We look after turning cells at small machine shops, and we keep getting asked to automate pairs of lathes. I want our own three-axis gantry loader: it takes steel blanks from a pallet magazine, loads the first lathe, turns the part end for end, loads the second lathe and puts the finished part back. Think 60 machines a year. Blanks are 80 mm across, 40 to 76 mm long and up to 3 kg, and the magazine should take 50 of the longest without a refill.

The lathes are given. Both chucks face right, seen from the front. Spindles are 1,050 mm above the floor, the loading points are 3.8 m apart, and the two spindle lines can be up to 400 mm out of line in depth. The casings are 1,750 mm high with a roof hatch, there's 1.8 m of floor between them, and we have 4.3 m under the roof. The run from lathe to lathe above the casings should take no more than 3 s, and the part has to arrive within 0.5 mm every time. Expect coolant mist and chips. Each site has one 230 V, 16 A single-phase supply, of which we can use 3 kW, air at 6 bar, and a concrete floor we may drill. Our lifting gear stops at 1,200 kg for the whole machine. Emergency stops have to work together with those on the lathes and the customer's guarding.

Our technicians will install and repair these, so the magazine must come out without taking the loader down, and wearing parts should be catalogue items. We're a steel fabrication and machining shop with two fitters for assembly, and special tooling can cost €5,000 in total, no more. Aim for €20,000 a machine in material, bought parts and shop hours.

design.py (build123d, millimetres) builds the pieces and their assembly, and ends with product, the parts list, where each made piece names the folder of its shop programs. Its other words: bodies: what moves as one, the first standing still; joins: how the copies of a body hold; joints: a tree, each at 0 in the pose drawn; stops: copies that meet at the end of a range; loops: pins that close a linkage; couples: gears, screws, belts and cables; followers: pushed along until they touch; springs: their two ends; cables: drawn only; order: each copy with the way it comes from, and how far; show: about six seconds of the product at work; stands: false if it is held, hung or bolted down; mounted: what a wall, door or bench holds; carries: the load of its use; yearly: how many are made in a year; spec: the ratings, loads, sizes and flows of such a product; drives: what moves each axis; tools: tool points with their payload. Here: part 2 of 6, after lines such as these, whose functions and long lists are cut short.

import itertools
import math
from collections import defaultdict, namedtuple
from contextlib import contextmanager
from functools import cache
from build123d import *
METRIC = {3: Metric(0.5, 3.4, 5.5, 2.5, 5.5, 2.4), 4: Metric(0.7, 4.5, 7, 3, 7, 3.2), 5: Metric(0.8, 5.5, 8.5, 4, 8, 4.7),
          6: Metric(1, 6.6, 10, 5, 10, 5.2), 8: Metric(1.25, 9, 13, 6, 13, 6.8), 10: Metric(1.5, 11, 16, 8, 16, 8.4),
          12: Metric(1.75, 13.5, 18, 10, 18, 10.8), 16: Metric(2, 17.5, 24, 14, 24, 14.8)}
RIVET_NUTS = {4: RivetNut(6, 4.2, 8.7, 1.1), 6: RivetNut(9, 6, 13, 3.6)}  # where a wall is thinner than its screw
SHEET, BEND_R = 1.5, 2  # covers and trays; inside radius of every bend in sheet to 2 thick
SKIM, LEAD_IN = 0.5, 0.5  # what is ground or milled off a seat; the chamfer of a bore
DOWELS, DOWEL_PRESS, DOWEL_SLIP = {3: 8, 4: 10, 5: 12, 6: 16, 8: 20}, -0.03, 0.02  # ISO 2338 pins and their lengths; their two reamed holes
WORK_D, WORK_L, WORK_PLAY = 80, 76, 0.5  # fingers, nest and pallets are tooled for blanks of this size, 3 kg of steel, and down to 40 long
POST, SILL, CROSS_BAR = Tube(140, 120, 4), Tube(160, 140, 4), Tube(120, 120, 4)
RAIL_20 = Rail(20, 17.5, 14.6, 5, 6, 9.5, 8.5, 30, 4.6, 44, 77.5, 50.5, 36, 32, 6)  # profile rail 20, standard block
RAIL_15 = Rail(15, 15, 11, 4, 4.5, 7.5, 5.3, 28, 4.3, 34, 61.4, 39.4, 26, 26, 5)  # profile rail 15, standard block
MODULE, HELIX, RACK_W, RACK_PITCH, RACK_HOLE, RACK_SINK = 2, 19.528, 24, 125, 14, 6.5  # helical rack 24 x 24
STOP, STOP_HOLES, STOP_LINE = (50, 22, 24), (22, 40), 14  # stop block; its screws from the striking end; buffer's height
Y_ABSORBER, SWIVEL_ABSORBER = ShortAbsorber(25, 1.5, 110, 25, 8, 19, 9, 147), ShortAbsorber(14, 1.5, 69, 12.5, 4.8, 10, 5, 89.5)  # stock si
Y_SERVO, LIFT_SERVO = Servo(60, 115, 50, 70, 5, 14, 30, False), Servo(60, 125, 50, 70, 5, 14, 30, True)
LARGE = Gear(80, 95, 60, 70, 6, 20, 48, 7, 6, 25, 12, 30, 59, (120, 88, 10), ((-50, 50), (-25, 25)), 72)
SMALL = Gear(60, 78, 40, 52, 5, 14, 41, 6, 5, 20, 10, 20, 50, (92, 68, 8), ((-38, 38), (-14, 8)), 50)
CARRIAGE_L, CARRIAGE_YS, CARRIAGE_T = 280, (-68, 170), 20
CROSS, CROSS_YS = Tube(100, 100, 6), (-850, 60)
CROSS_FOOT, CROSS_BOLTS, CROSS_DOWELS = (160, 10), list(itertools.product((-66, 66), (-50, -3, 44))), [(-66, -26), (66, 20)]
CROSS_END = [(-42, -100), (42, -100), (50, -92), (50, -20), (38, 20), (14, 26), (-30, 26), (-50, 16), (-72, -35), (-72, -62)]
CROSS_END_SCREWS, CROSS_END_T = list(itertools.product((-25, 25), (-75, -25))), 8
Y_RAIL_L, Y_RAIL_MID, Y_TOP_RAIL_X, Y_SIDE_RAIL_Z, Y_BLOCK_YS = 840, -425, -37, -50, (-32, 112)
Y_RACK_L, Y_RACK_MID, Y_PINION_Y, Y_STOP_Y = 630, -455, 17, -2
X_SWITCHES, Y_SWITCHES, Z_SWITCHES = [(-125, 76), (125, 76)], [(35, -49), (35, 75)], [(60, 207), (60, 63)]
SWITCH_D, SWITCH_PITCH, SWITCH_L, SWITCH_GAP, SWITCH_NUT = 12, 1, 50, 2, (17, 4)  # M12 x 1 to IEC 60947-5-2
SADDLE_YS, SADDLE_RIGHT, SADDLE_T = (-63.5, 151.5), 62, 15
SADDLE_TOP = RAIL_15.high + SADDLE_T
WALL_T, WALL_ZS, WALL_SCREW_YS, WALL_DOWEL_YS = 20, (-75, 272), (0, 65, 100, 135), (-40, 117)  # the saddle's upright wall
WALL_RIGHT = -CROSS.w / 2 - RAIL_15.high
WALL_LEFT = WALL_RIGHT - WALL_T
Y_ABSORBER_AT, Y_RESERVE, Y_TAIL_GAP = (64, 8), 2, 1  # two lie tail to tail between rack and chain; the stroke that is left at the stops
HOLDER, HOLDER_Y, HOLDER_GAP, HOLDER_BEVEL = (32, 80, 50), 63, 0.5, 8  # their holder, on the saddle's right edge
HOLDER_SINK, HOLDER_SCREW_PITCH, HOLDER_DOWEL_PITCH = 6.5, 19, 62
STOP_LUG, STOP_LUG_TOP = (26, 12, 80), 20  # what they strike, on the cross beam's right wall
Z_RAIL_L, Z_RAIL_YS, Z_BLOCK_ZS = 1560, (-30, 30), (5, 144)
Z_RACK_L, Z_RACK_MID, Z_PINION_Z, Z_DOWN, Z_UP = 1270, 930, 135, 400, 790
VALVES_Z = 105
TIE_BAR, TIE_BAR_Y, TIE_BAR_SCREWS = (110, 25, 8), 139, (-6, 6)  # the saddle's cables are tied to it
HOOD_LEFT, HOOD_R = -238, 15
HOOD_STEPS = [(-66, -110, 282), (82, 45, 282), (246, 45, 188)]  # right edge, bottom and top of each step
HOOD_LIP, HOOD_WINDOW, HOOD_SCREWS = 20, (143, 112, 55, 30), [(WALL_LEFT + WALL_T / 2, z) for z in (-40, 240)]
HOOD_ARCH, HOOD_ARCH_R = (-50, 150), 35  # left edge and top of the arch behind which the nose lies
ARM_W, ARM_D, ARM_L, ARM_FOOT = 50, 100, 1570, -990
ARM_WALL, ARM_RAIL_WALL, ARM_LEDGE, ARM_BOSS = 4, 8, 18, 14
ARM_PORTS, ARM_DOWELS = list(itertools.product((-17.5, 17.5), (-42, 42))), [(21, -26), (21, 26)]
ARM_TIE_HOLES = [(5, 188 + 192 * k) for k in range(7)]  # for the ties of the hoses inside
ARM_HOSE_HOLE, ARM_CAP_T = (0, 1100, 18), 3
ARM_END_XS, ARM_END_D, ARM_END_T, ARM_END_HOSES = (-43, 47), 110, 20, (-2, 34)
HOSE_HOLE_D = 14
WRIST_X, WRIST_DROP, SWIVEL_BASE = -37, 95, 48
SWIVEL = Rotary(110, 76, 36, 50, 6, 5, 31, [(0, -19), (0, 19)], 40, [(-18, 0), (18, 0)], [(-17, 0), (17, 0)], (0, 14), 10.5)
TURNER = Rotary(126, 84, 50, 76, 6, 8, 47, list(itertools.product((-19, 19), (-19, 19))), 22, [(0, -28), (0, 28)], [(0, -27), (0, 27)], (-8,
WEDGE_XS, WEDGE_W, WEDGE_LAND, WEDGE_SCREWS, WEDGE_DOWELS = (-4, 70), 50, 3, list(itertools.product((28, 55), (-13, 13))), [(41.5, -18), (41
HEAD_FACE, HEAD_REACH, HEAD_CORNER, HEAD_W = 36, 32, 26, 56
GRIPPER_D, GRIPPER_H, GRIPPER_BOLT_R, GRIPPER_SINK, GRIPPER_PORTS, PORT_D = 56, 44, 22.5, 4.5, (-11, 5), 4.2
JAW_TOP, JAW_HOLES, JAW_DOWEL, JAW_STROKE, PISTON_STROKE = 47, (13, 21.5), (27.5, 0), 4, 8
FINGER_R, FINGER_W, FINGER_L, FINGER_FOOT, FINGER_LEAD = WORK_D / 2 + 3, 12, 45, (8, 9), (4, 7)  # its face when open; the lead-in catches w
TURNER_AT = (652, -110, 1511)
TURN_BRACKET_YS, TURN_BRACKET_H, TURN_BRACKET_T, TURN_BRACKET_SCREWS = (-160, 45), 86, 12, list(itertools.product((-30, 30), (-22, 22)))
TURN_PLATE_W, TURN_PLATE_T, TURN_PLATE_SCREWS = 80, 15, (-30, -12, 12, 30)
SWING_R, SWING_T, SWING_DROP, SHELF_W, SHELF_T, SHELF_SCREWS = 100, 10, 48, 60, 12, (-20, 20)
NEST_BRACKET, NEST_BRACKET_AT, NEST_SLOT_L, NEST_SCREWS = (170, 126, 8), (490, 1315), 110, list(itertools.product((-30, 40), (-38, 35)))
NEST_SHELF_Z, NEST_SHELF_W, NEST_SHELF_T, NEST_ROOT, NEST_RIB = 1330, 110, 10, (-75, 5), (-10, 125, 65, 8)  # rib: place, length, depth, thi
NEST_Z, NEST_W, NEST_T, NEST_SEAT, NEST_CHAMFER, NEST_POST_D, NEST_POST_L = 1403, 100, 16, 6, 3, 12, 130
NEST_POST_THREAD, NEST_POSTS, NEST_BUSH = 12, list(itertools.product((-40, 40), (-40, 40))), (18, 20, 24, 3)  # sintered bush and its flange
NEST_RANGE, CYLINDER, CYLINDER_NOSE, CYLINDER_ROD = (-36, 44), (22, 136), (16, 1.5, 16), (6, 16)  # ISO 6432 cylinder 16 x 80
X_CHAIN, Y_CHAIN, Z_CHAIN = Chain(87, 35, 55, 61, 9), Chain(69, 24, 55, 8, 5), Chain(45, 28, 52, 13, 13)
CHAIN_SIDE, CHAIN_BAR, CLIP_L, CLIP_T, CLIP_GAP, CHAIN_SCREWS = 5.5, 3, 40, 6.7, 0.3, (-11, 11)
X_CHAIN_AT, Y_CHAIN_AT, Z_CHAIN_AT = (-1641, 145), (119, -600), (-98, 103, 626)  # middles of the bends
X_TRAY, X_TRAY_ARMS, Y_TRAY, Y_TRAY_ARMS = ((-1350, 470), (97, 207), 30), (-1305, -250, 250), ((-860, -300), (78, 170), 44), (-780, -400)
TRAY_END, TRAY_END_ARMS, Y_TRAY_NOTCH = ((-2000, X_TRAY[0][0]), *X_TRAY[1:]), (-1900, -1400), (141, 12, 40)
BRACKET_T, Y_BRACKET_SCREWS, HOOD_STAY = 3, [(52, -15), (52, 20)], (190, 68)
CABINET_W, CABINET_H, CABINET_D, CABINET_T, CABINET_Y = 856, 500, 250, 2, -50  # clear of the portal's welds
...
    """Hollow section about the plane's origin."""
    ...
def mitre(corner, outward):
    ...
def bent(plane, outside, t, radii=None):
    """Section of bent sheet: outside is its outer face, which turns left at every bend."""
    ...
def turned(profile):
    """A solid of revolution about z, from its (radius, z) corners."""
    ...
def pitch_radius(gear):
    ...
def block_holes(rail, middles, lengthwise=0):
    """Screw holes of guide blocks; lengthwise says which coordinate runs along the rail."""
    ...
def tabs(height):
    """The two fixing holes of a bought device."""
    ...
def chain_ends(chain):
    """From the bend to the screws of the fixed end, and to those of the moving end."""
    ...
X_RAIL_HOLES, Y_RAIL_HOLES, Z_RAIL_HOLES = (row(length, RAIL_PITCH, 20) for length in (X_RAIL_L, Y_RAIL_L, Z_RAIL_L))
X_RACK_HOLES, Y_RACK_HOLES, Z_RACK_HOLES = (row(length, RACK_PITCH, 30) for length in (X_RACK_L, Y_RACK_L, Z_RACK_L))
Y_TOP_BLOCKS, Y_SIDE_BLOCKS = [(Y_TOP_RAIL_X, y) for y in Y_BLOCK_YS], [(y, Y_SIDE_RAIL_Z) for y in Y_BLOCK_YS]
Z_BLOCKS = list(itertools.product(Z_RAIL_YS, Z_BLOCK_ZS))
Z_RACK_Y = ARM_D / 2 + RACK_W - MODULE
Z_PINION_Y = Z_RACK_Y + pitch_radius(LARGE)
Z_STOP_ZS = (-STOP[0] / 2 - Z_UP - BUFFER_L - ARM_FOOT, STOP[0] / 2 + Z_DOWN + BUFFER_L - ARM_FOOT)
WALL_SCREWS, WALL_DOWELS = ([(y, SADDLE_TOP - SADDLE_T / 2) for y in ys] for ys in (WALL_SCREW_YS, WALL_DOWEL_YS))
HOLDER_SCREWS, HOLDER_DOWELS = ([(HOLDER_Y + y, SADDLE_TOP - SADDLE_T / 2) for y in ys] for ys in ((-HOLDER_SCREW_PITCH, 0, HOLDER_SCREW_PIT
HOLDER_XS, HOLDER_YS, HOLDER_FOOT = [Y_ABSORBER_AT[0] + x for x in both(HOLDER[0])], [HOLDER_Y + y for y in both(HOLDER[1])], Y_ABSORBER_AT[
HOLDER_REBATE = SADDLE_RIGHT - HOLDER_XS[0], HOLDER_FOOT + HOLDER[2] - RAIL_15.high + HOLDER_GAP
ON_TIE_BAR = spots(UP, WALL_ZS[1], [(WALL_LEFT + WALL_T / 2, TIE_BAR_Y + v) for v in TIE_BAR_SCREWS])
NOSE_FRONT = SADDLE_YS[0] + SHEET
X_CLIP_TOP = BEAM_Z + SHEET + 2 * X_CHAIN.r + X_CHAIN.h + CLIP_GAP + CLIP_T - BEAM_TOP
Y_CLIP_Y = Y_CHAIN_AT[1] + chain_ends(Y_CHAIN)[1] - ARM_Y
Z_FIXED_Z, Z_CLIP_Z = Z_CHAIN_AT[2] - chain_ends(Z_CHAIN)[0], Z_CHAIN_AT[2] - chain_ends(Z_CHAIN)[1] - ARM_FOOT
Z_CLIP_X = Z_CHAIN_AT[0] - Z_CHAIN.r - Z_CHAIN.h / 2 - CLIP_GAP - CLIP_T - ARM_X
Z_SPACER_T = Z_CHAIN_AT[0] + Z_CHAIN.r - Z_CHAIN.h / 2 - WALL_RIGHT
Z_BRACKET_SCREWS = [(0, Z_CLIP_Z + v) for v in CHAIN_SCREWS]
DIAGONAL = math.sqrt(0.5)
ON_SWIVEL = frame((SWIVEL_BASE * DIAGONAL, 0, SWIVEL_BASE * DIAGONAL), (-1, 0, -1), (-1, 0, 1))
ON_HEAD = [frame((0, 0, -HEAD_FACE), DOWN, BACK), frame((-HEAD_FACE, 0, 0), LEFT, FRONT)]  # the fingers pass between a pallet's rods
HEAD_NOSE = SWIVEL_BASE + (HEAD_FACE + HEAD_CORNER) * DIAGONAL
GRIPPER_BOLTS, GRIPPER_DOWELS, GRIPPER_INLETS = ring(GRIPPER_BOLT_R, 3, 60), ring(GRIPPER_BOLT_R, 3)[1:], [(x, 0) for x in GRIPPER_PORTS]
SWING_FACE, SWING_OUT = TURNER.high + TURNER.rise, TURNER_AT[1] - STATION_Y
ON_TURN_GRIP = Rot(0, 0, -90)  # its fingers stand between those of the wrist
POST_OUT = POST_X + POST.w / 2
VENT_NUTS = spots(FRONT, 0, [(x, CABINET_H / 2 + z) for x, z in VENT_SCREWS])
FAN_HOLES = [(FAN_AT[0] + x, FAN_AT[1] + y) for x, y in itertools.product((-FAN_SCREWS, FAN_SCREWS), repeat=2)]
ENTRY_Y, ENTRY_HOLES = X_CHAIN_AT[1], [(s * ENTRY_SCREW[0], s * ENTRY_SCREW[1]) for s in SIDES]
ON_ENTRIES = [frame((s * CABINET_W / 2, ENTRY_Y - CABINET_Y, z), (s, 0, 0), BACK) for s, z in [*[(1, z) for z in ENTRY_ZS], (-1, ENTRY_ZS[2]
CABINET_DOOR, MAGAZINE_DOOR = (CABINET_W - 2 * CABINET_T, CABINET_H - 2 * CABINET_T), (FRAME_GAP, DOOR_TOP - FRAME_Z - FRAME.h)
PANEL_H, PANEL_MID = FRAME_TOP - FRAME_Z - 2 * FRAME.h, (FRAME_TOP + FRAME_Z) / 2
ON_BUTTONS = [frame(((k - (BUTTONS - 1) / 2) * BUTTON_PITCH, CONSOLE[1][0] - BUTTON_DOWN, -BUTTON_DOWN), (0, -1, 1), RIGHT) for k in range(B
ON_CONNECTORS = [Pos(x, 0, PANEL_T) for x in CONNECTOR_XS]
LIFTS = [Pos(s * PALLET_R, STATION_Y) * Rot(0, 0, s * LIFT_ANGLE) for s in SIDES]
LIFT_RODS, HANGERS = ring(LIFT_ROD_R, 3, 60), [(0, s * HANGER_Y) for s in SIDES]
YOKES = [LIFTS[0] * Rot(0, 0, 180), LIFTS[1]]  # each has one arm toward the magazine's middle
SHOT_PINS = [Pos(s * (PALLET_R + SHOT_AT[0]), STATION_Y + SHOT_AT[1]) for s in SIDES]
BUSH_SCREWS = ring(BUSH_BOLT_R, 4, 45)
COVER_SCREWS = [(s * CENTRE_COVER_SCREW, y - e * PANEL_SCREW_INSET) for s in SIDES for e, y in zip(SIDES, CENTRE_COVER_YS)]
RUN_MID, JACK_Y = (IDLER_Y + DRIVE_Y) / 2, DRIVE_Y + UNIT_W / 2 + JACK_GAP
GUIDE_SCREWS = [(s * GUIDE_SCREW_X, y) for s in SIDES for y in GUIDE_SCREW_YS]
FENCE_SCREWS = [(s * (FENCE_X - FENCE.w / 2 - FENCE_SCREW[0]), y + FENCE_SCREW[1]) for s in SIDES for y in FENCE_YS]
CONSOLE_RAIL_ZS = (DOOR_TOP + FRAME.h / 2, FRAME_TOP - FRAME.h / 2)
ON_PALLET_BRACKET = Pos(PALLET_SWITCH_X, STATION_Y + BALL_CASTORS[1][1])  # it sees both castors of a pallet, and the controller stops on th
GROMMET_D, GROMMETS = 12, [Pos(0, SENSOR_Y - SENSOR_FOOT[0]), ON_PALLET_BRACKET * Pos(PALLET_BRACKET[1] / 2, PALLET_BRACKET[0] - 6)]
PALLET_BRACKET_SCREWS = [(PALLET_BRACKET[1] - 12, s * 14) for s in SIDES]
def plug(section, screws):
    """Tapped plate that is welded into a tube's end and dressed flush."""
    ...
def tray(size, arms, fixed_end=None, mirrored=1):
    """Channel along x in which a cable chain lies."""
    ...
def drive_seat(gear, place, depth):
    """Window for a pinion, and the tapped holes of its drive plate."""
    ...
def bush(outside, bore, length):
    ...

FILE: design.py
def make_x_chain_bracket():
    rear, top = CARRIAGE_YS[1] + BRACKET_T, RAIL_20.high + CARRIAGE_T
    with BuildPart() as bracket:
        extrude(bent(Plane.YZ, [(X_CHAIN_AT[1] - 24, X_CLIP_TOP), (rear, X_CLIP_TOP), (rear, top)], BRACKET_T), CLIP_L / 2, both=True)
        clear(5, BRACKET_T, spots(BACK, rear, [(v, top - CARRIAGE_T / 2) for v in CHAIN_SCREWS]))
        clear(5, BRACKET_T, spots(DOWN, X_CLIP_TOP, [(v, X_CHAIN_AT[1]) for v in CHAIN_SCREWS]))
    return bracket.part


def make_cross_beam():
    """Top and left face are ground flat for the rails."""
    length, mid = CROSS_YS[1] - CROSS_YS[0], sum(CROSS_YS) / 2
    with BuildPart() as beam:
        tube(CROSS, length, Plane.ZX.shift_origin((-SKIM, 0, SKIM - CROSS.h / 2)))
        block(both(2 * CROSS.w), both(length), (0, SKIM), CUT)
        block((-CROSS.w, -CROSS.w / 2), both(length), (-CROSS.h, 0), CUT)
        wall, rail_ys = CROSS.wall - SKIM, [Y_RAIL_MID - mid + y for y in Y_RAIL_HOLES]
        tap(RAIL_15.screw, wall + 1, spots(UP, 0, [(Y_TOP_RAIL_X, y) for y in rail_ys]))
        tap(RAIL_15.screw, wall, spots(LEFT, -CROSS.w / 2, [(y, Y_SIDE_RAIL_Z) for y in rail_ys]))
        tap(6, wall + 1, spots(UP, 0, [(pitch_radius(SMALL) + RACK_HOLE, Y_RACK_MID - mid + y) for y in Y_RACK_HOLES]))
        tap(6, wall, spots(UP, 0, [(0, Y_STOP_Y - mid + y) for y in STOP_HOLES]))
    return beam.part


def make_cross_foot():
    with BuildPart() as foot:
        with BuildSketch():
            with Locations((0, (CARRIAGE_YS[0] + CROSS_YS[1]) / 2)):
                RectangleRounded(CROSS_FOOT[0], CROSS_YS[1] - CARRIAGE_YS[0], 4)
            holes(METRIC[8].clear, CROSS_BOLTS)
        extrude(amount=CROSS_FOOT[1])
        ream(8, DOWEL_SLIP, spots(UP, CROSS_FOOT[1], CROSS_DOWELS), CROSS_FOOT[1])
    return foot.part


def make_cross_plug():
    return plug(CROSS, [(x + SKIM, z + CROSS.h / 2 - SKIM) for x, z in CROSS_END_SCREWS])


def make_cross_end():
    with BuildPart() as end:
        with BuildSketch() as outline:
            Polygon(*CROSS_END, align=None)
            fillet(outline.vertices(), 5)
            holes(METRIC[6].clear, CROSS_END_SCREWS)
            holes(6, [(0, STOP_LINE)])
        extrude(amount=CROSS_END_T)
    return end.part


def make_stop_lug():
    """Its welded edge is on x = 0, its top on y = 0."""
    wide, t, high = STOP_LUG
    with BuildPart() as lug:
        with BuildSketch() as outline:
            Rectangle(wide, high, align=(Align.MIN, Align.MAX))
            fillet(outline.vertices().group_by(Axis.X)[-1], 4)
        extrude(amount=t / 2, both=True)
    return lug.part


def make_y_tray():
    at, wide, deep = Y_TRAY_NOTCH
    with BuildPart() as channel:
        add(tray(Y_TRAY, Y_TRAY_ARMS, (Y_CHAIN_AT[1] + chain_ends(Y_CHAIN)[0], Y_CHAIN_AT[0]), mirrored=-1))
        with BuildSketch():
            with Locations((Y_TRAY[0][0], -at)):
                SlotOverall(2 * deep, wide)
        extrude(amount=SHEET, mode=CUT)
    return channel.part


# ---------------------------------------------------------------- saddle and hood

def make_saddle_plate():
    with BuildPart() as plate:
        block((WALL_RIGHT, SADDLE_RIGHT), SADDLE_YS, (RAIL_15.high, SADDLE_TOP))
        clear(RAIL_15.screw, SADDLE_T, spots(UP, SADDLE_TOP, block_holes(RAIL_15, Y_TOP_BLOCKS)), sink=7.5)
        drive_seat(SMALL, frame((0, Y_PINION_Y, SADDLE_TOP), UP, BACK), SADDLE_T)
        tap(6, SADDLE_T, spots(UP, SADDLE_TOP, [(0, end - s * y) for s, end in zip(SIDES, SADDLE_YS) for y in STOP_HOLES]))
        tap(SWITCH_D, SADDLE_T, spots(UP, SADDLE_TOP, Y_SWITCHES))
        tap(5, SADDLE_T, spots(UP, SADDLE_TOP, Y_BRACKET_SCREWS))
        tap(6, 14, spots(LEFT, WALL_RIGHT, WALL_SCREWS), blind=True)
        ream(6, DOWEL_PRESS, spots(LEFT, WALL_RIGHT, WALL_DOWELS))
        tap(6, 16, spots(RIGHT, SADDLE_RIGHT, HOLDER_SCREWS), blind=True)
        ream(6, DOWEL_PRESS, spots(RIGHT, SADDLE_RIGHT, HOLDER_DOWELS))
    return plate.part


def make_absorber_holder():
    """Its rebate lies against the saddle plate's edge, and its bevel clears the cross beam; an absorber is screwed into each end."""
    (left, right), top = HOLDER_XS, HOLDER_FOOT + HOLDER[2]
    with BuildPart() as holder:
        block(HOLDER_XS, HOLDER_YS, (HOLDER_FOOT, top))
        chamfer(holder.edges().group_by(Axis.Z)[0].sort_by(Axis.X)[0], HOLDER_BEVEL)
        block((left, left + HOLDER_REBATE[0]), HOLDER_YS, (top - HOLDER_REBATE[1], top), CUT)
        tap(Y_ABSORBER.d, HOLDER[1], spots(BACK, HOLDER_YS[1], [Y_ABSORBER_AT]))
        clear(6, right - SADDLE_RIGHT, spots(RIGHT, right, HOLDER_SCREWS), sink=HOLDER_SINK)
        ream(6, DOWEL_SLIP, spots(RIGHT, right, HOLDER_DOWELS), right - SADDLE_RIGHT)
    return holder.part


def make_saddle_wall():
    with BuildPart() as wall:
        block((WALL_LEFT, WALL_RIGHT), SADDLE_YS, WALL_ZS)
        fillet(wall.edges().filter_by(Axis.X), 4)
        clear(RAIL_15.screw, WALL_T, spots(RIGHT, WALL_RIGHT, block_holes(RAIL_15, Z_BLOCKS)), sink=8.5)
        clear(RAIL_15.screw, WALL_T, spots(LEFT, WALL_LEFT, block_holes(RAIL_15, Y_SIDE_BLOCKS)), sink=8.5)
        clear(6, WALL_T, spots(LEFT, WALL_LEFT, WALL_SCREWS), sink=7)
        ream(6, DOWEL_SLIP, spots(RIGHT, WALL_RIGHT, WALL_DOWELS), WALL_T)
        drive_seat(LARGE, frame((WALL_RIGHT, Z_PINION_Y, Z_PINION_Z), RIGHT, DOWN), WALL_T)
        tap(6, WALL_T, spots(RIGHT, WALL_RIGHT, [(0, z - STOP[0] / 2) for z in STOP_HOLES]))
        tap(SWITCH_D, WALL_T, spots(RIGHT, WALL_RIGHT, Z_SWITCHES))
        tap(5, 11, ON_TIE_BAR, blind=True)
        tap(4, WALL_T, spots(RIGHT, WALL_RIGHT, [(y, VALVES_Z + z) for y, z in tabs(VALVE_BANK[1])]))
        tap(5, WALL_T, spots(RIGHT, WALL_RIGHT, [(Z_CHAIN_AT[1] + v, Z_FIXED_Z) for v in CHAIN_SCREWS]))
        for way, y in zip((FRONT, BACK), SADDLE_YS):
            tap(5, 10, spots(way, y, HOOD_SCREWS), blind=True)
    return wall.part


def make_tie_bar():
    with BuildPart() as bar:
        block((-WALL_T / 2, TIE_BAR[0] - WALL_T / 2), both(TIE_BAR[1]), (0, TIE_BAR[2]))
        clear(5, TIE_BAR[2], spots(UP, TIE_BAR[2], [(0, v) for v in TIE_BAR_SCREWS]))
    return bar.part


def make_y_chain_bracket():
    """Carries the Y chain's moving end, and steadies the hood's nose."""
    left, stay = Y_BRACKET_SCREWS[0][0] - 12, HOOD_STAY[0] - 15
    front, rear, foot = Y_BRACKET_SCREWS[0][1] - 12, Y_CLIP_Y + CLIP_L / 2, SADDLE_YS[0] + 20
    with BuildPart() as bracket:
        with BuildSketch() as outline:
            Polygon((left, front), (stay - 20, front), (stay, foot), (stay + 30, foot), (stay + 30, front), (Y_CHAIN_AT[0] + 24, rear), (Y_CHAIN_AT[0] - 24, rear),
                    (left, front + 60), align=None)
            fillet([v for v in outline.vertices() if v.Y > foot + 1], 4)
            holes(METRIC[5].clear, Y_BRACKET_SCREWS + [(Y_CHAIN_AT[0], Y_CLIP_Y + v) for v in CHAIN_SCREWS])
        extrude(amount=BRACKET_T)
        extrude(bent(Plane.YZ.offset(stay), [(NOSE_FRONT, HOOD_STAY[1] - SADDLE_TOP + 10), (NOSE_FRONT, 0), (foot, 0)], BRACKET_T), 30, dir=RIGHT)
        nut_holes(4, BRACKET_T, spots(FRONT, NOSE_FRONT, [(HOOD_STAY[0], HOOD_STAY[1] - SADDLE_TOP)]))
    return bracket.part


def make_z_chain_spacer():
    with BuildPart() as spacer:
        block(both(30), both(Z_CHAIN.w), (0, Z_SPACER_T))
        clear(5, Z_SPACER_T, spots(UP, Z_SPACER_T, [(0, v) for v in CHAIN_SCREWS]))
    return spacer.part


def make_hood():
    (skirt, low, top), (tower, waist, _), _ = HOOD_STEPS
    front, rear = SADDLE_YS[0] - SHEET, SADDLE_YS[1] + SHEET
    with BuildPart() as hood:
        path = [(WALL_RIGHT, rear), (HOOD_LEFT, rear), (HOOD_LEFT, front), (tower, front)]
        extrude(bent(Plane.XY.offset(low), path, SHEET, (HOOD_R, HOOD_R)), top - low, dir=UP)
        block((skirt, tower), (front, rear), (low, waist), CUT)
        with BuildSketch(Plane.XZ.offset(-front)):
            with Locations((tower, waist)):
                RectangleRounded(2 * (tower - HOOD_ARCH[0]), 2 * (HOOD_ARCH[1] - waist), HOOD_ARCH_R)
        extrude(amount=-SHEET, mode=CUT)
        block((-CARRIAGE_L / 2 - 10, WALL_RIGHT), (SADDLE_YS[1], rear), (low, WALL_ZS[0]), CUT)  # clears the carriage
        for way, y in ((FRONT, front), (BACK, rear)):
            clear(5, SHEET, spots(way, y, HOOD_SCREWS))
    return hood.part


def make_hood_nose():
    """Covers the Z motor; it laps behind the hood's arch."""
    (skirt, _, _), (tower, waist, _), (nose, _, shoulder) = HOOD_STEPS
    front, bend = SADDLE_YS[0], BEND_R + SHEET
    with BuildPart() as cover:
        extrude(bent(Plane.XY.offset(waist), [(skirt, front), (nose, front), (nose, front + HOOD_LIP)], SHEET), shoulder - bend - waist, dir=UP)
        lip = [(front + HOOD_LIP, shoulder), (front, shoulder), (front, shoulder - 2 * bend)]
        extrude(bent(Plane.YZ.offset(tower + 3), lip, SHEET), nose - tower - bend - 5, dir=RIGHT)
        with BuildSketch(Plane.XZ.offset(-front)):
            with Locations(HOOD_WINDOW[:2]):
                RectangleRounded(*HOOD_WINDOW[2:], 3)
        extrude(amount=-SHEET, mode=CUT)
        clear(4, SHEET, spots(FRONT, front, [HOOD_STAY]))
    return cover.part

# ---------------------------------------------------------------- arm and wrist

@cache
def arm_section():
    """As extruded, with stock on the rails' face."""
    x, y = ARM_W / 2, ARM_D / 2
    with BuildSketch() as section:
        Polygon((-x, -y), (x + SKIM, -y), (x + SKIM, y + ARM_LEDGE), (x - ARM_RAIL_WALL, y + ARM_LEDGE), (x - ARM_RAIL_WALL, y), (-x, y), align=None)
        with Locations(((ARM_WALL - ARM_RAIL_WALL) / 2, 0)):
            Rectangle(ARM_W - ARM_WALL - ARM_RAIL_WALL, ARM_D - 2 * ARM_WALL, mode=CUT)
        with GridLocations(ARM_W - ARM_BOSS, ARM_D - ARM_BOSS, 2, 2):
            Rectangle(ARM_BOSS, ARM_BOSS)
        fillet(section.vertices(), 1.5)
    return section.sketch


def make_arm():
    face = ARM_W / 2
    with BuildPart() as arm:
        extrude(arm_section(), ARM_L, dir=UP)
        block((face, ARM_W), both(2 * ARM_D), (0, ARM_L), CUT)  # milled flat
        tap(RAIL_15.screw, ARM_RAIL_WALL, spots(RIGHT, face, [(y, ARM_L / 2 + z) for y in Z_RAIL_YS for z in Z_RAIL_HOLES]))
        tap(6, ARM_RAIL_WALL, spots(RIGHT, face, [(Z_RACK_Y - RACK_HOLE, Z_RACK_MID + z) for z in Z_RACK_HOLES]))
        tap(6, ARM_RAIL_WALL, spots(RIGHT, face, [(0, end + s * z) for s, end in zip(SIDES, Z_STOP_ZS) for z in STOP_HOLES]))
        tap(6, 16, spots(DOWN, 0, ARM_PORTS) + spots(UP, ARM_L, ARM_PORTS), blind=True)
        ream(4, DOWEL_PRESS, spots(DOWN, 0, ARM_DOWELS))
        tap(4, ARM_WALL, spots(BACK, ARM_D / 2, Z_BRACKET_SCREWS))
        drill(5, ARM_WALL, spots(FRONT, -ARM_D / 2, ARM_TIE_HOLES))
        drill(ARM_HOSE_HOLE[2], ARM_WALL, spots(BACK, ARM_D / 2, [ARM_HOSE_HOLE[:2]]))
    return arm.part


def make_arm_cap():
    with BuildPart() as cap:
        with BuildSketch():
            RectangleRounded(ARM_W, ARM_D, 1.5)
            holes(METRIC[6].clear, ARM_PORTS)
        extrude(amount=ARM_CAP_T)
    return cap.part


def make_z_chain_bracket():
    face, rear = Z_CLIP_X - BRACKET_T, ARM_D / 2
    with BuildPart() as bracket:
        extrude(bent(Plane.XY, [(face, Z_CHAIN_AT[1] + 14), (face, rear), (12, rear)], BRACKET_T), CLIP_L / 2, both=True)
        clear(4, BRACKET_T, spots(BACK, rear + BRACKET_T, [(x, z - Z_CLIP_Z) for x, z in Z_BRACKET_SCREWS]))
        clear(5, BRACKET_T, spots(LEFT, face, [(Z_CHAIN_AT[1], v) for v in CHAIN_SCREWS]))
    return bracket.part


def make_arm_end():
    with BuildPart() as end:
        block(ARM_END_XS, both(ARM_END_D), (-ARM_END_T, 0))
        fillet(end.edges().filter_by(Axis.Z), 4)
        clear(6, ARM_END_T, spots(DOWN, -ARM_END_T, ARM_PORTS), sink=7)
        clear(5, ARM_END_T, spots(UP, 0, [(WRIST_X + x, y) for x, y in WEDGE_SCREWS]), sink=9)
        ream(4, DOWEL_SLIP, spots(UP, 0, ARM_DOWELS))
        ream(5, DOWEL_PRESS, spots(DOWN, -ARM_END_T, [(WRIST_X + x, y) for x, y in WEDGE_DOWELS]))
        drill(HOSE_HOLE_D, ARM_END_T, spots(UP, 0, [ARM_END_HOSES]))
    return end.part


def make_wrist_wedge():
    top, slope = WRIST_DROP - ARM_END_T, SWIVEL_BASE / DIAGONAL
    left, right = WEDGE_XS
    toe = slope - right + WEDGE_LAND
    with BuildPart() as wedge:
        with BuildSketch(Plane.XZ):
            Polygon((left, top), (left, slope - left), (right - WEDGE_LAND, toe), (right, toe), (right, top), align=None)
        extrude(amount=WEDGE_W / 2, both=True)
        tap(5, 11, spots(UP, top, WEDGE_SCREWS), blind=True)
        tap(SWIVEL.screw, 11, [ON_SWIVEL * Pos(s * SWIVEL.mounts, 0) for s in SIDES], blind=True)
        ream(5, DOWEL_SLIP, spots(UP, top, WEDGE_DOWELS))
        ream(5, DOWEL_PRESS, [ON_SWIVEL * Pos(x, y) for x, y in SWIVEL.dowels])
    return wedge.part


def make_gripper_head():
    slope = (SWIVEL_BASE - SWIVEL.high - SWIVEL.rise) / DIAGONAL
    half = [(-HEAD_CORNER, -HEAD_FACE), (HEAD_REACH, -HEAD_FACE), (HEAD_REACH, slope - HEAD_REACH)]
    with BuildPart() as head:
        with BuildSketch(Plane.XZ):
            Polygon(*half, *[(z, x) for x, z in half[::-1]], align=None)
        extrude(amount=HEAD_W / 2, both=True)
        clear(5, HEAD_NOSE, [ON_SWIVEL * Pos(x, y, HEAD_NOSE) for x, y in SWIVEL.holes], sink=6.5)
        tap(4, 12, [face * Pos(x, y) for face in ON_HEAD for x, y in GRIPPER_BOLTS], blind=True)
        ream(4, DOWEL_PRESS, [face * Pos(x, y) for face in ON_HEAD for x, y in GRIPPER_DOWELS])
        ream(5, DOWEL_SLIP, [ON_SWIVEL * place for place in spots(DOWN, SWIVEL.high + SWIVEL.rise, SWIVEL.table_dowels)])
        drill(PORT_D, HEAD_FACE + slope + PORT_D, [face * Pos(x, y) for face in ON_HEAD for x, y in GRIPPER_INLETS])  # air from the table
    return head.part


def make_finger():
    """Grips work of 78 to 86 across."""
    (heel, foot), (lead, lead_l), back = FINGER_FOOT, FINGER_LEAD, FINGER_R + FINGER_W
    with BuildPart() as finger:
        with BuildSketch(Plane.XZ) as outline:
            Polygon((heel, 0), (back - foot / 2, 0), (back, foot), (back - lead, FINGER_L), (FINGER_R + lead, FINGER_L), (FINGER_R, FINGER_L - lead_l),
                    (FINGER_R, foot), (heel, foot), align=None)
            fillet(outline.vertices().sort_by_distance((FINGER_R, foot))[0], 3)
        extrude(amount=FINGER_W / 2, both=True)
        clear(4, foot, spots(UP, foot, [(x, 0) for x in JAW_HOLES]))
        ream(3, DOWEL_SLIP, spots(UP, foot, [JAW_DOWEL]), foot)
    return finger.part


# ---------------------------------------------------------------- turnover unit and nest

def make_turnover_bracket():
    with BuildPart() as bracket:
        with BuildSketch():
            with Locations((sum(TURN_BRACKET_YS) / 2, 0)):
                RectangleRounded(TURN_BRACKET_YS[1] - TURN_BRACKET_YS[0], TURN_BRACKET_H, 4)
            holes(METRIC[6].clear, TURN_BRACKET_SCREWS + [(TURNER_AT[1] + TURN_PLATE_T / 2, z) for z in TURN_PLATE_SCREWS])
        extrude(amount=TURN_BRACKET_T)
    return bracket.part


def make_turnover_plate():
    root = POST_OUT + TURN_BRACKET_T - TURNER_AT[0]
    with BuildPart() as plate:
        block((root, -root), both(TURN_PLATE_W), (-TURN_PLATE_T, 0))
        tap(TURNER.screw, TURN_PLATE_T, spots(UP, 0, [(s * TURNER.mounts, 0) for s in SIDES]))
        ream(5, DOWEL_PRESS, spots(UP, 0, TURNER.dowels))
        drill(HOSE_HOLE_D, TURN_PLATE_T, spots(UP, 0, [(0, 0)]))
        tap(6, 16, spots(LEFT, root, [(y, -TURN_PLATE_T / 2) for y in TURN_PLATE_SCREWS]), blind=True)
    return plate.part


def make_swing_arm():
    r, low, right = TURNER.table / 2, -SWING_DROP - SHELF_T, SWING_R + SHELF_W / 2
    with BuildPart() as arm:
        with BuildSketch() as outline:
            Circle(r)
            Polygon((0, r), (0, -r), (r / 2, -r), (right - SHELF_W, low), (right, low), (right, -r / 2), (r, r), align=None)
            fillet(outline.vertices().sort_by_distance((r / 2, -r))[0], 20)
            holes(HOSE_HOLE_D, [(0, 0)])
        extrude(amount=SWING_T)
        clear(5, SWING_T, spots(UP, SWING_T, TURNER.holes), sink=5.5)
        ream(5, DOWEL_SLIP, spots(UP, SWING_T, TURNER.table_dowels), SWING_T)
        clear(5, SWING_T, spots(DOWN, 0, [(SWING_R + x, low + SHELF_T / 2) for x in SHELF_SCREWS]), sink=5.5)
    return arm.part


def make_swing_shelf():
    """Its origin is under the gripper's middle."""
    root = SWING_OUT - SWING_FACE - SWING_T
    with BuildPart() as shelf:
        block(both(SHELF_W), (-SHELF_W / 2, root), (-SHELF_T, 0))
        fillet(shelf.edges().filter_by(Axis.Z).group_by(Axis.Y)[0], 6)
        with Locations(ON_TURN_GRIP):
            tap(4, SHELF_T, spots(UP, 0, GRIPPER_BOLTS))
            ream(4, DOWEL_PRESS, spots(UP, 0, GRIPPER_DOWELS))
            tap(5, SHELF_T, spots(UP, 0, GRIPPER_INLETS))
        tap(5, 13, spots(BACK, root, [(x, -SHELF_T / 2) for x in SHELF_SCREWS]), blind=True)
    return shelf.part


def make_nest_bracket():
    with BuildPart() as bracket:
        with BuildSketch():
            RectangleRounded(NEST_BRACKET[0], NEST_BRACKET[1], 4)
            with Locations(*[(0, z) for z in sorted({z for _, z in NEST_SCREWS})]):
                SlotCenterToCenter(NEST_SLOT_L, 7, mode=CUT)
        extrude(amount=NEST_BRACKET[2])
    return bracket.part


def make_nest_shelf():
    root, w = -POST.h / 2 - NEST_BRACKET[2] - STATION_Y, NEST_SHELF_W / 2
    with BuildPart() as shelf:
        with BuildSketch():
            Polygon((-w, -w), (w, -w), (w, w), (NEST_ROOT[1], root), (NEST_ROOT[0], root), align=None)
            holes(NEST_BUSH[0], NEST_POSTS)
            holes(CYLINDER_NOSE[0], [(0, 0)])
        extrude(amount=NEST_SHELF_T)
    return shelf.part


def make_nest_rib():
    _, length, depth, t = NEST_RIB
    with BuildPart() as plate:
        with BuildSketch():
            Polygon((0, 0), (0, -depth), (10, -depth), (length, -10), (length, 0), align=None)
        extrude(amount=t / 2, both=True)
    return plate.part


def pillar(d, length, m, depth, ends=2):
    """Bright bar, tapped in its lower end or in both."""
    with BuildPart() as bar:
        barrel(d, 0, length)
        tap(m, depth, (spots(DOWN, 0, [(0, 0)]) + spots(UP, length, [(0, 0)]))[:ends], blind=True)
    return bar.part


def make_nest_post():
    return pillar(NEST_POST_D, NEST_POST_L, 5, NEST_POST_THREAD, ends=1)


def make_nest():
    """It is down while the swing arm moves, and rises until the work meets the gripper's star."""
    seat_d, middle = WORK_D + 2 * WORK_PLAY, spots(UP, NEST_T, [(0, 0)])
    with BuildPart() as nest:
        with BuildSketch():
            RectangleRounded(NEST_W, NEST_W, 8)
        extrude(amount=NEST_T)
        tap(CYLINDER_ROD[0], NEST_T, middle)
        drill(seat_d, NEST_SEAT, middle)
        lead_in(seat_d, middle, NEST_CHAMFER)
        clear(5, NEST_T, spots(UP, NEST_T, NEST_POSTS), sink=6)
    return nest.part


# ---------------------------------------------------------------- cabinet and doors

def entry_cut(place, depth):
    with BuildSketch(Plane(place)) as opening:
        RectangleRounded(*ENTRY_CUT, 3)
    extrude(opening.sketch, -depth, mode=CUT)
    nut_holes(4, depth, [place * Pos(x, y) for x, y in ENTRY_HOLES])


def make_cabinet_shell():
    w, mid = CABINET_W / 2, CABINET_H / 2
    with BuildPart() as shell:
        extrude(bent(Plane.XY, [(-w, CABINET_D), (-w, 0), (w, 0), (w, CABINET_D / 2)], CABINET_T), CABINET_H, dir=UP)
        lip = [(w + HINGE_LIP, CABINET_D), (w - CABINET_T, CABINET_D), (w - CABINET_T, CABINET_D / 2)]
        extrude(bent(Plane.XY, lip, CABINET_T), CABINET_H, dir=UP)  # the door's hinges lie on it
        with BuildSketch(Plane.XZ):
            with Locations((0, mid)):
                RectangleRounded(*CABINET_OPENING, 8)
        extrude(amount=-CABINET_T, mode=CUT)
        nut_holes(4, CABINET_T, VENT_NUTS)
        for place in ON_ENTRIES:
            entry_cut(place, CABINET_T)
    return shell.part


def cabinet_lid():
    with BuildSketch() as lid:
        with Locations((0, (CABINET_D + CABINET_T) / 2)):
            RectangleRounded(CABINET_W - 2 * CABINET_T, CABINET_D - CABINET_T, BEND_R + 1)
    return lid.sketch


def make_cabinet_top():
    with BuildPart() as top:
        extrude(cabinet_lid(), CABINET_T)
    return top.part


def make_cabinet_floor():
    with BuildPart() as floor:
        with BuildSketch():
            add(cabinet_lid())
            holes(METRIC[6].clear, CABINET_SCREWS)
            holes(RIVET_NUTS[4].hole, FAN_HOLES)
            with Locations(FAN_AT):
                with GridLocations(48, 11, 2, 8):  # too narrow for a finger
                    SlotOverall(44, 7, mode=CUT)
        extrude(amount=CABINET_T)
    return floor.part


def make_vent_panel():
    (x0, y0), (dx, dy), (columns, rows) = VENT_FIRST, VENT_PITCH, VENT_COUNT
    with BuildPart() as panel:
        with BuildSketch():
            RectangleRounded(*VENT_PANEL, 4)
            with Locations(*[(x0 + (i + j % 2 / 2) * dx, y0 - j * dy) for i in range(columns) for j in range(rows)]):
                SlotOverall(*VENT, mode=CUT)
            holes(METRIC[4].clear, VENT_SCREWS)
        extrude(amount=CABINET_T)
    return panel.part


def make_cabinet_stud():
    with BuildPart() as stud:
        barrel(STUD_D, 0, STUD_L)
        tap(6, STUD_THREAD, spots(UP, STUD_L, [(0, 0)]), blind=True)
    return stud.part


def make_earth_stud():
    return bush(STUD_D, 6, EARTH_STUD_L)


def make_mounting_plate():
    """Seen from the front; the devices stand on its underside."""
    with BuildPart() as plate:
        with BuildSketch():
            RectangleRounded(*MOUNTING_PLATE[:2], 5)
            holes(METRIC[6].clear, STUDS)
            holes(4, [(x + u, y + v) for _, high, _, places in DEVICES.values() for x, y in places for u, v in tabs(high)])
            holes(3, [(BOARD_AT[0] + x, BOARD_AT[1] + y) for x, y in BOARD_HOLES])
            holes(6, [PLATE_EARTH])
        extrude(amount=MOUNTING_PLATE[2])
    return plate.part


def make_interface_board():
    with BuildPart() as board:
        with BuildSketch():
            Rectangle(BOARD[0], BOARD[1])
            holes(3.2, BOARD_HOLES)
        extrude(amount=BOARD[2])
    return board.part


def latch_x(wide):
    return wide - DOOR_GAP / 2 - LATCH_INSET


def door(wide, high, depth=DOOR_DEPTH):
    """Pan that fills an opening of this size; x runs from the hinges to the latch, y inward."""
    left, right, top = DOOR_GAP / 2, wide - 1.5 * DOOR_GAP, high / 2 - DOOR_GAP
    edge, corner = DOOR_FACE + depth, BEND_R + SHEET + 1.5
    latch = latch_x(wide)
    with BuildPart() as pan:
        extrude(bent(Plane.XY, [(left, edge), (left, DOOR_FACE), (right, DOOR_FACE), (right, edge)], SHEET), top - corner, both=True)
        across = [(edge, top), (DOOR_FACE, top), (DOOR_FACE, -top), (edge, -top)]
        extrude(bent(Plane.YZ.offset(left + corner), across, SHEET), right - left - 2 * corner, dir=RIGHT)
        with BuildSketch(Plane.XZ.offset(-DOOR_FACE)):  # the latch goes in from outside, tongue up
            with Locations((latch, -LATCH_DROP)):
                Circle(LATCH_HOLE / 2)
                with Locations((0, TONGUE[0] / 2)):
                    SlotCenterToCenter(TONGUE[0], TONGUE[1] + 1, rotation=90)
                with Locations((0, LATCH_SCREW)):
                    Circle(1.1)
        extrude(amount=-SHEET, mode=CUT)
    return pan.part


def make_cabinet_door():
    return door(*CABINET_DOOR, DOOR_DEPTH - GASKET[1] + GASKET_SQUEEZE)


def make_door_frame():
    """Carries the gasket; the latch's tongue catches its ear."""
    wide, high = CABINET_DOOR
    with BuildPart() as rim:
        with BuildSketch():
            Rectangle(wide, high)
            RectangleRounded(wide - 2 * DOOR_FRAME_W, high - 2 * DOOR_FRAME_W, 5, mode=CUT)
            with Locations(((wide - KEEPER[0]) / 2, 0)):
                Rectangle(*KEEPER[:2])
        extrude(amount=-KEEPER[2])
    return rim.part


def make_magazine_door():
    return door(*MAGAZINE_DOOR)


def make_latch_keeper():
    with BuildPart() as keeper:
        block((-KEEPER[0], 0), (0, KEEPER[2]), both(KEEPER[1]))
    return keeper.part


# ---------------------------------------------------------------- magazine body

def panel_screws(span):
    return [s * (span / 2 - PANEL_SCREW_INSET) for s in (-1, 0, 1)]


def rail_nuts(span):
    return spots(FRONT, -FRAME.w / 2, [(x, FRAME.h / 2 - PANEL_SCREW_LAP) for x in panel_screws(span)])


LEG_NUTS = spots(BACK, FRAME.w / 2, [(PANEL_SCREW_LAP - FRAME.w / 2, z) for z in END_PANEL_ZS])
END_PANEL_SCREWS = [(s * (FRAME_GAP / 2 + PANEL_SCREW_LAP), z) for s in SIDES for z in END_PANEL_ZS]


def make_rear_leg():
    with BuildPart() as leg:
        tube(FRAME, FRAME_TOP - FRAME_Z)
        nut_holes(4, FRAME.wall, LEG_NUTS)
    return leg.part


def make_leg():
    with BuildPart() as leg:
        tube(FRAME, FRAME_TOP - FRAME_Z)
    return leg.part


def side_rail(span):
    """Along x; its front face takes the panel's screws, near its upper edge."""
    with BuildPart() as rail:
        tube(FRAME, span, Plane.YZ)
        nut_holes(4, FRAME.wall, rail_nuts(span))
    return rail.part


def make_front_rail():
    return side_rail(BAYS[0])


def make_rear_rail():
    return side_rail(BAYS[1])


def make_cross_rail():
    with BuildPart() as rail:
        tube(FRAME, FRAME_GAP, Plane.YZ)
    return rail.part


def make_console_rail():
    with BuildPart() as rail:
        tube(FRAME, FRAME_GAP, Plane.YZ)
        clear(5, FRAME.w, spots(BACK, FRAME.w / 2, [(s * CONSOLE_STRAP_X, 0) for s in SIDES]), sink=FRAME.wall)
    return rail.part


def make_tie_rail():
    with BuildPart() as rail:
        tube(FRAME, FRAME_GAP, Plane.YZ)
        clear(10, FRAME.wall, spots(BACK, FRAME.w / 2, [(s * TIE_BOLT_X, 0) for s in SIDES]))
        clear(10, FRAME.wall, spots(DOWN, -FRAME.h / 2, [(s * REAR_CASTOR_X, 0) for s in SIDES]))
    return rail.part


def make_tapped_pad():
    """Takes a castor's stem, or a screw from the base's tie."""
    with BuildPart() as plate:
        with BuildSketch():
            RectangleRounded(FRAME.w, FRAME.h, 2 * FRAME.wall)
            holes(10, [(0, 0)])
        extrude(amount=TAPPED_PAD_T)
    return plate.part


def flat(place):
    return place.position.X, place.position.Y


def make_deck():
    rods = [yoke * Pos(x, y) for yoke in YOKES for x, y in LIFT_RODS]
    with BuildPart() as deck:
        with BuildSketch():
            with Locations((0, (MAGAZINE_FRONT + MAGAZINE_REAR) / 2)):
                RectangleRounded(MAGAZINE_W, MAGAZINE_REAR - MAGAZINE_FRONT, 2 * FRAME.wall)
            with Locations((0, IDLER_Y)):
                holes(SHAFT_D + 7, [(0, 0)])
                holes(METRIC[10].clear, UNIT_BOLTS)
                holes(5, NIP_SPACERS)
            with Locations((0, DRIVE_Y + sum(TAKE_UP) / 2)):  # slots to take up the chain
                SlotCenterToCenter(TAKE_UP[1] - TAKE_UP[0], SHAFT_D + 7, rotation=90, mode=CUT)
                with Locations(*UNIT_BOLTS):
                    SlotCenterToCenter(TAKE_UP[1] - TAKE_UP[0], METRIC[10].clear, rotation=90, mode=CUT)
            holes(LIFT_ROD_D + 2, map(flat, rods))
            holes(SHOT_NOSE[0] + 0.5, map(flat, SHOT_PINS))
            holes(4, [flat(place * Pos(x, y)) for place in rods + SHOT_PINS for x, y in BUSH_SCREWS])
            holes(4, [(SENSOR_BOX_AT[0] + x, SENSOR_BOX_AT[1] + y) for x, y in tabs(SENSOR_BOX[1])])
            holes(METRIC[8].clear, [flat(lift * Pos(x, y)) for lift in LIFTS for x, y in HANGERS])
            holes(5, [(s * CHAIN_R + x, RUN_MID + y) for s in SIDES for x, y in GUIDE_SCREWS])
            holes(5, [flat(ON_PALLET_BRACKET * Pos(x, y)) for x, y in PALLET_BRACKET_SCREWS])
            holes(METRIC[5].clear, [flat(yoke * Pos(x - SWITCH_BAR_R, y)) for yoke in YOKES for x, y in SWITCH_BAR_SCREWS])
            holes(5, FENCE_SCREWS + COVER_SCREWS)
            holes(METRIC[10].clear, [(0, SENSOR_Y)])
            holes(GROMMET_D, map(flat, GROMMETS))
        extrude(amount=-DECK_T)
    return deck.part


def make_track_bend():
    with BuildPart() as track:
        with BuildSketch():
            Circle(TRACK_RS[1])
            Circle(TRACK_RS[0], mode=CUT)
            split(bisect_by=Plane.XZ, keep=Keep.BOTTOM)
        extrude(amount=TRACK_T)
    return track.part


def make_track_strip():
    on_strip = Pos(0, -RUN_MID)
    with BuildPart() as track:
        with BuildSketch():
            with Locations((sum(TRACK_RS) / 2, 0)):
                Rectangle(TRACK_RS[1] - TRACK_RS[0], RUN_L)
            holes(LIFT_ROD_D + 2, [flat(on_strip * YOKES[1] * Pos(*LIFT_RODS[2]))])
            holes(SHOT_NOSE[0] + 2, [flat(on_strip * SHOT_PINS[1])])
        extrude(amount=TRACK_T / 2, both=True)
    return track.part


def make_centre_cover():
    (wide, high), (front, rear) = CENTRE_COVER, CENTRE_COVER_YS
    x, lip = wide / 2, wide / 2 + CENTRE_COVER_LIP
    with BuildPart() as cover:
        plane = Plane.XZ.offset(-front)
        extrude(bent(plane, [(x, high / 2), (x, high), (-x, high), (-x, high / 2)], SHEET), rear - front, dir=BACK)
        extrude(bent(plane, [(x - SHEET, high / 2), (x - SHEET, 0), (lip, 0)], SHEET), rear - front, dir=BACK)
        extrude(bent(plane, [(-lip, 0), (SHEET - x, 0), (SHEET - x, high / 2)], SHEET), rear - front, dir=BACK)
        clear(5, SHEET, spots(UP, SHEET, COVER_SCREWS))
    return cover.part


def panel(span):
    with BuildPart() as sheet:
        with BuildSketch():
            RectangleRounded(span + 2 * PANEL_SIDE_LAP, PANEL_H + 2 * PANEL_LAP, 3)
            holes(METRIC[4].clear, [(x, s * (PANEL_H / 2 + PANEL_SCREW_LAP)) for x in panel_screws(span) for s in SIDES])
        extrude(amount=PANEL_T)
    return sheet.part


def make_front_panel():
    return panel(BAYS[0])


def make_rear_panel():
    return panel(BAYS[1])


def make_entry_panel():
    """Welded in between the rear legs."""
    with BuildPart() as sheet:
        with BuildSketch():
            Rectangle(FRAME_GAP, ENTRY_PANEL_H)
        extrude(amount=PANEL_T)
        for place in ON_CONNECTORS:
            entry_cut(place, PANEL_T)
    return sheet.part

def make_end_panel():
    """Comes off for the lifts."""
    with BuildPart() as sheet:
        with BuildSketch():
            with Locations((0, -ENTRY_PANEL_H / 2)):
                RectangleRounded(FRAME_GAP + 2 * PANEL_LAP, PANEL_H - ENTRY_PANEL_H - 2 * DOOR_GAP, 3)
            holes(METRIC[4].clear, END_PANEL_SCREWS)
        extrude(amount=PANEL_T)
    return sheet.part


def make_console():
    with BuildPart() as console:
        extrude(bent(Plane.YZ, CONSOLE, SHEET), MAGAZINE_W / 2 - CONSOLE_END_T, both=True)
        drill(BUTTON_D + 0.3, SHEET, ON_BUTTONS)
    return console.part


def make_console_strap():
    with BuildPart() as strap:
        block(both(CONSOLE_STRAP[0]), (-CONSOLE_STRAP[1], 0), (CONSOLE[-1][1] + SHEET, -SHEET))
        tap(5, CONSOLE_STRAP[1], spots(BACK, 0, [(0, z - DECK_Z) for z in CONSOLE_RAIL_ZS]))
    return strap.part


def console_end(button):
    with BuildPart() as end:
        with BuildSketch() as outline:
            Polygon(*CONSOLE, align=None)
            fillet([v for v in outline.vertices() if v.X < -1], BEND_R + SHEET)
            if button:
                holes(BUTTON_D + 0.3, [STOP_BUTTON_AT])
        extrude(amount=CONSOLE_END_T / 2, both=True)
    return end.part


def make_console_end():
    return console_end(False)


def make_stop_panel():
    return console_end(True)


# ---------------------------------------------------------------- pallet loop

def make_chain_guide():
    """Bought flat strip, as are its two sides."""
    with BuildPart() as guide:
        block(both(GUIDE[0]), both(GUIDE[1]), (0, GUIDE[2]))
        clear(5, GUIDE[2], spots(UP, GUIDE[2], GUIDE_SCREWS))
    return guide.part


def make_guide_side():
    wide, high = GUIDE_SIDE
    with BuildPart() as side:
        block(both(wide), both(GUIDE[1]), (0, high))
        clear(5, high, spots(UP, high, [(0, y) for y in GUIDE_SCREW_YS]))
    return side.part


def make_sprocket():
    """Bought plate wheel, with tooth gaps for a 12B chain."""
    seat_r, lean, rise = 0.51 * ROLLER_D, math.radians(20), 2 * SPROCKET_TIP
    flank = (CHAIN_R - seat_r * math.sin(lean), seat_r * math.cos(lean))
    mouth = (CHAIN_R + rise, seat_r / math.cos(lean) + rise * math.tan(lean))
    with BuildSketch() as gap:
        with BuildLine():
            ThreePointArc(flank, (CHAIN_R - seat_r, 0), (flank[0], -flank[1]))
            Polyline((flank[0], -flank[1]), (mouth[0], -mouth[1]), mouth, flank)
        make_face()
    with BuildPart() as sprocket:
        with BuildSketch():
            Circle(CHAIN_R + SPROCKET_TIP)
            with PolarLocations(0, TEETH):
                add(gap.sketch, mode=CUT)
            holes(SHAFT_D, [(0, 0)])
            holes(METRIC[6].clear, ring(SPROCKET_BOLT_R, 6))
        extrude(amount=SPROCKET_T)
    return sprocket.part


def make_sprocket_shaft():
    """The sprocket sits on z = 0."""
    r, (flange_d, flange_t), (key_w, _, key_l, key_z) = SHAFT_D / 2 - 0.01, SHAFT_FLANGE, SHAFT_KEY
    with BuildPart() as shaft:
        turned([(0, -SHAFT_L), (r - 1, -SHAFT_L), (r, 1 - SHAFT_L), (r, -flange_t), (flange_d / 2, -flange_t), (flange_d / 2, 0),
                (r - 0.01, 0), (r - 0.01, SHAFT_SPIGOT - 1), (r - 1.01, SHAFT_SPIGOT), (0, SHAFT_SPIGOT)])
        tap(6, flange_t, spots(UP, 0, ring(SPROCKET_BOLT_R, 6)))
        with BuildSketch(Plane.YZ.offset(SHAFT_D / 2 - KEYWAY_DEPTH)):
            with Locations((0, key_z)):
                SlotOverall(key_l, key_w, rotation=90)
        extrude(amount=5, mode=CUT)
    return shaft.part


def make_bearing_sleeve():
    return bush(SLEEVE_D, SLEEVE_D - 2 * SLEEVE_WALL, SLEEVE_L)


def make_jack_block():
    """Hangs from z = 0; its screw lies along y."""
    with BuildPart() as jack:
        block(both(JACK_BLOCK[0]), (0, JACK_BLOCK[1]), (-JACK_BLOCK[2], 0))
        tap(8, JACK_BLOCK[1], spots(BACK, JACK_BLOCK[1], [(0, -JACK_DROP)]))
    return jack.part


def make_nip_cover():
    """Its origin is on the idler's axis."""
    with BuildPart() as cover:
        with BuildSketch() as outline:
            Polygon(*NIP_COVER[::-1], *[(-x, y) for x, y in NIP_COVER], align=None)
            fillet(outline.vertices(), 5)
            holes(METRIC[5].clear, NIP_SPACERS)
        extrude(amount=NIP_COVER_T)
    return cover.part


def make_nip_spacer():
    return bush(NIP_SPACER[0], METRIC[5].clear, NIP_SPACER[1])


def rod_slots(width):
    with PolarLocations(sum(ROD_RS) / 2, 3):
        SlotCenterToCenter(ROD_RS[1] - ROD_RS[0], width, mode=CUT)


def make_pallet():
    with BuildPart() as pallet:
        with BuildSketch():
            Circle(PALLET_D / 2)
            rod_slots(ROD_SLOT)
            holes(8, [(0, 0), *BALL_CASTORS])
            holes(SHOT_D, [(SHOT_AT[0], s * SHOT_AT[1]) for s in SIDES])
        extrude(amount=PALLET_T)
        with Locations(*spots(UP, PALLET_T, LUG_SCREWS)):
            CounterSinkHole(METRIC[5].clear / 2, PALLET_SINK / 2, counter_sink_angle=90)
    return pallet.part


def make_scroll_disc():
    """Turned with a hook spanner, it sets the three rods to the work's diameter."""
    curve = [ring(r, 1, a)[0] for r, a in ((ROD_RS[1], 0), (sum(ROD_RS) / 2, SCROLL_TURN / 2 - 8), (ROD_RS[0], SCROLL_TURN))]
    with BuildSketch() as slot:
        SlotArc(Edge.make_three_point_arc(*curve), ROD_SLOT)
    with BuildPart() as disc:
        with BuildSketch():
            Circle(PALLET_D / 2)
            with PolarLocations(0, 3):
                add(slot.sketch, mode=CUT)
            with PolarLocations(PALLET_D / 2, SCROLL_NOTCHES, 30):
                Rectangle(2 * SCROLL_NOTCH[1], SCROLL_NOTCH[0], mode=CUT)
            holes(8.3, [(0, 0)])
            holes(12, LUG_SCREWS)
        extrude(amount=SCROLL_T)
    return disc.part


def make_lift_plate():
    with BuildPart() as plate:
        with BuildSketch():
            Circle(LIFT_PLATE_D / 2)
            rod_slots(ROD_D + 0.6)
        extrude(amount=LIFT_PLATE_T)
    return plate.part


def make_pallet_rod():
    """Its M10 stud hangs below z = 0."""
    top, r, shank = ROD_TOP - ROD_Z, ROD_D / 2, ROD_SHANK / 2
    with BuildPart() as rod:
        turned([(0, -ROD_STUD), (shank - 1, -ROD_STUD), (shank, 1 - ROD_STUD), (shank, 0), (r, 0), (r, top - ROD_TIP[1]), (ROD_TIP[0] / 2, top), (0, top)])
    return rod.part


def make_switch_bracket():
    wide, foot, high = PALLET_BRACKET
    with BuildPart() as bracket:
        extrude(bent(Plane.XZ, [(0, high), (0, 0), (foot, 0)], BRACKET_T), wide / 2, both=True)
        clear(5, BRACKET_T, spots(UP, BRACKET_T, PALLET_BRACKET_SCREWS))
        tap(SWITCH_D, BRACKET_T, spots(LEFT, 0, [(0, PALLET_SWITCH_Z)]))
    return bracket.part


def make_sensor_foot():
    d, high = SENSOR_FOOT
    with BuildPart() as foot:
        barrel(d, 0, high)
        tap(10, PILLAR_THREAD, spots(DOWN, 0, [(0, 0)]), blind=True)
        point(SENSOR_POST_D + 0.1, SENSOR_SOCKET, spots(UP, high, [(0, 0)]))
        tap(6, d / 2, spots(FRONT, -d / 2, [(0, high - SENSOR_SOCKET / 2)]))
    return foot.part


def make_sensor_post():
    with BuildPart() as post:
        barrel(SENSOR_POST_D, 0, SENSOR_TOP - DECK_Z - SENSOR_FOOT[1] + SENSOR_SOCKET)
    return post.part


# ---------------------------------------------------------------- stack lifts

def make_lift_base():
    with BuildPart() as base:
        with BuildSketch():
            RectangleRounded(LIFT_BASE[0], LIFT_BASE[1], 8)
            holes(4, ring(SUPPORT_BOLT_R, 4))
            holes(6, MOUNT_SCREWS)
            holes(METRIC[8].clear, HANGERS)
        extrude(amount=-LIFT_BASE[2])
        seat_bore(SUPPORT[0], LIFT_BASE[2])
    return base.part


def make_motor_mount():
    """Slides under the lift's base to tighten the belt."""
    with BuildPart() as mount:
        with BuildSketch():
            with Locations((0, sum(MOUNT_YS) / 2)):
                RectangleRounded(LIFT_BASE[0], MOUNT_YS[1] - MOUNT_YS[0], 8)
            with Locations((0, MOTOR_Y)):
                holes(LIFT_SERVO.pilot + 0.5, [(0, 0)])
                holes(LIFT_SERVO.screw, ring(LIFT_SERVO.circle / 2, 4, 45))
            with Locations(*MOUNT_SCREWS):
                SlotCenterToCenter(BELT_TAKE_UP, 7, rotation=90, mode=CUT)
            with Locations(HANGERS[0]):
                SlotCenterToCenter(BELT_TAKE_UP, METRIC[8].head + 2, rotation=90, mode=CUT)
        extrude(amount=-MOUNT_T)
    return mount.part


def make_hanger():
    return pillar(HANGER_D, FRAME_TOP - LIFT_BASE_TOP, 8, PILLAR_THREAD)


def make_yoke():
    with BuildPart() as yoke:
        with BuildSketch() as outline:
            with PolarLocations(LIFT_ROD_R / 2, 3, 60):
                SlotCenterToCenter(LIFT_ROD_R, YOKE_W)
            fillet(outline.vertices().sort_by_distance((0, 0))[:3], YOKE_HUB)
            holes(5, ring(NUT_BOLT_R, 4, 45))
            holes(METRIC[8].clear, LIFT_RODS)
        extrude(amount=-YOKE_T)
        seat_bore(NUT[0], YOKE_T)
    return yoke.part


def make_switch_bar():
    """Hangs from the deck beside the yoke's inner arm."""
    with BuildPart() as bar:
        block((-SWITCH_BAR[1], 0), both(SWITCH_BAR[0]), (LIFT_SWITCH_ZS[0] - SWITCH_BAR[0] / 2, FRAME_TOP))
        tap(SWITCH_D, SWITCH_BAR[1], spots(RIGHT, 0, [(0, z) for z in LIFT_SWITCH_ZS]))
        tap(5, 14, spots(UP, FRAME_TOP, SWITCH_BAR_SCREWS), blind=True)
    return bar.part


def make_lift_rod():
    return pillar(LIFT_ROD_D, LIFT_ROD_TOP - YOKE_TOP, 8, PILLAR_THREAD, ends=1)


# ---------------------------------------------------------------- fence

def fence_tube(length, mitred=False):
    """Along x; a mitred one is longest at its front face."""
    with BuildPart() as bar:
        tube(FENCE, length, Plane.YZ)
        for s in SIDES if mitred else ():
            mitre((s * length / 2, -FENCE.w / 2, 0), (s, 1, 0))
    return bar.part


def make_fence_side():
    return fence_tube(FENCE_YS[2] - FENCE_YS[0] + FENCE.w, mitred=True)


def make_fence_end():
    return fence_tube(MAGAZINE_W, mitred=True)


def make_fence_bar():
    return fence_tube(MAGAZINE_W - 2 * FENCE.w)


def make_fence_post():
    return fence_tube(FENCE_TOP - FENCE.h - DECK_Z)


def make_fence_rail():
    return fence_tube(FENCE_BAY)


def make_fence_mullion():
    return fence_tube(MESH_H)
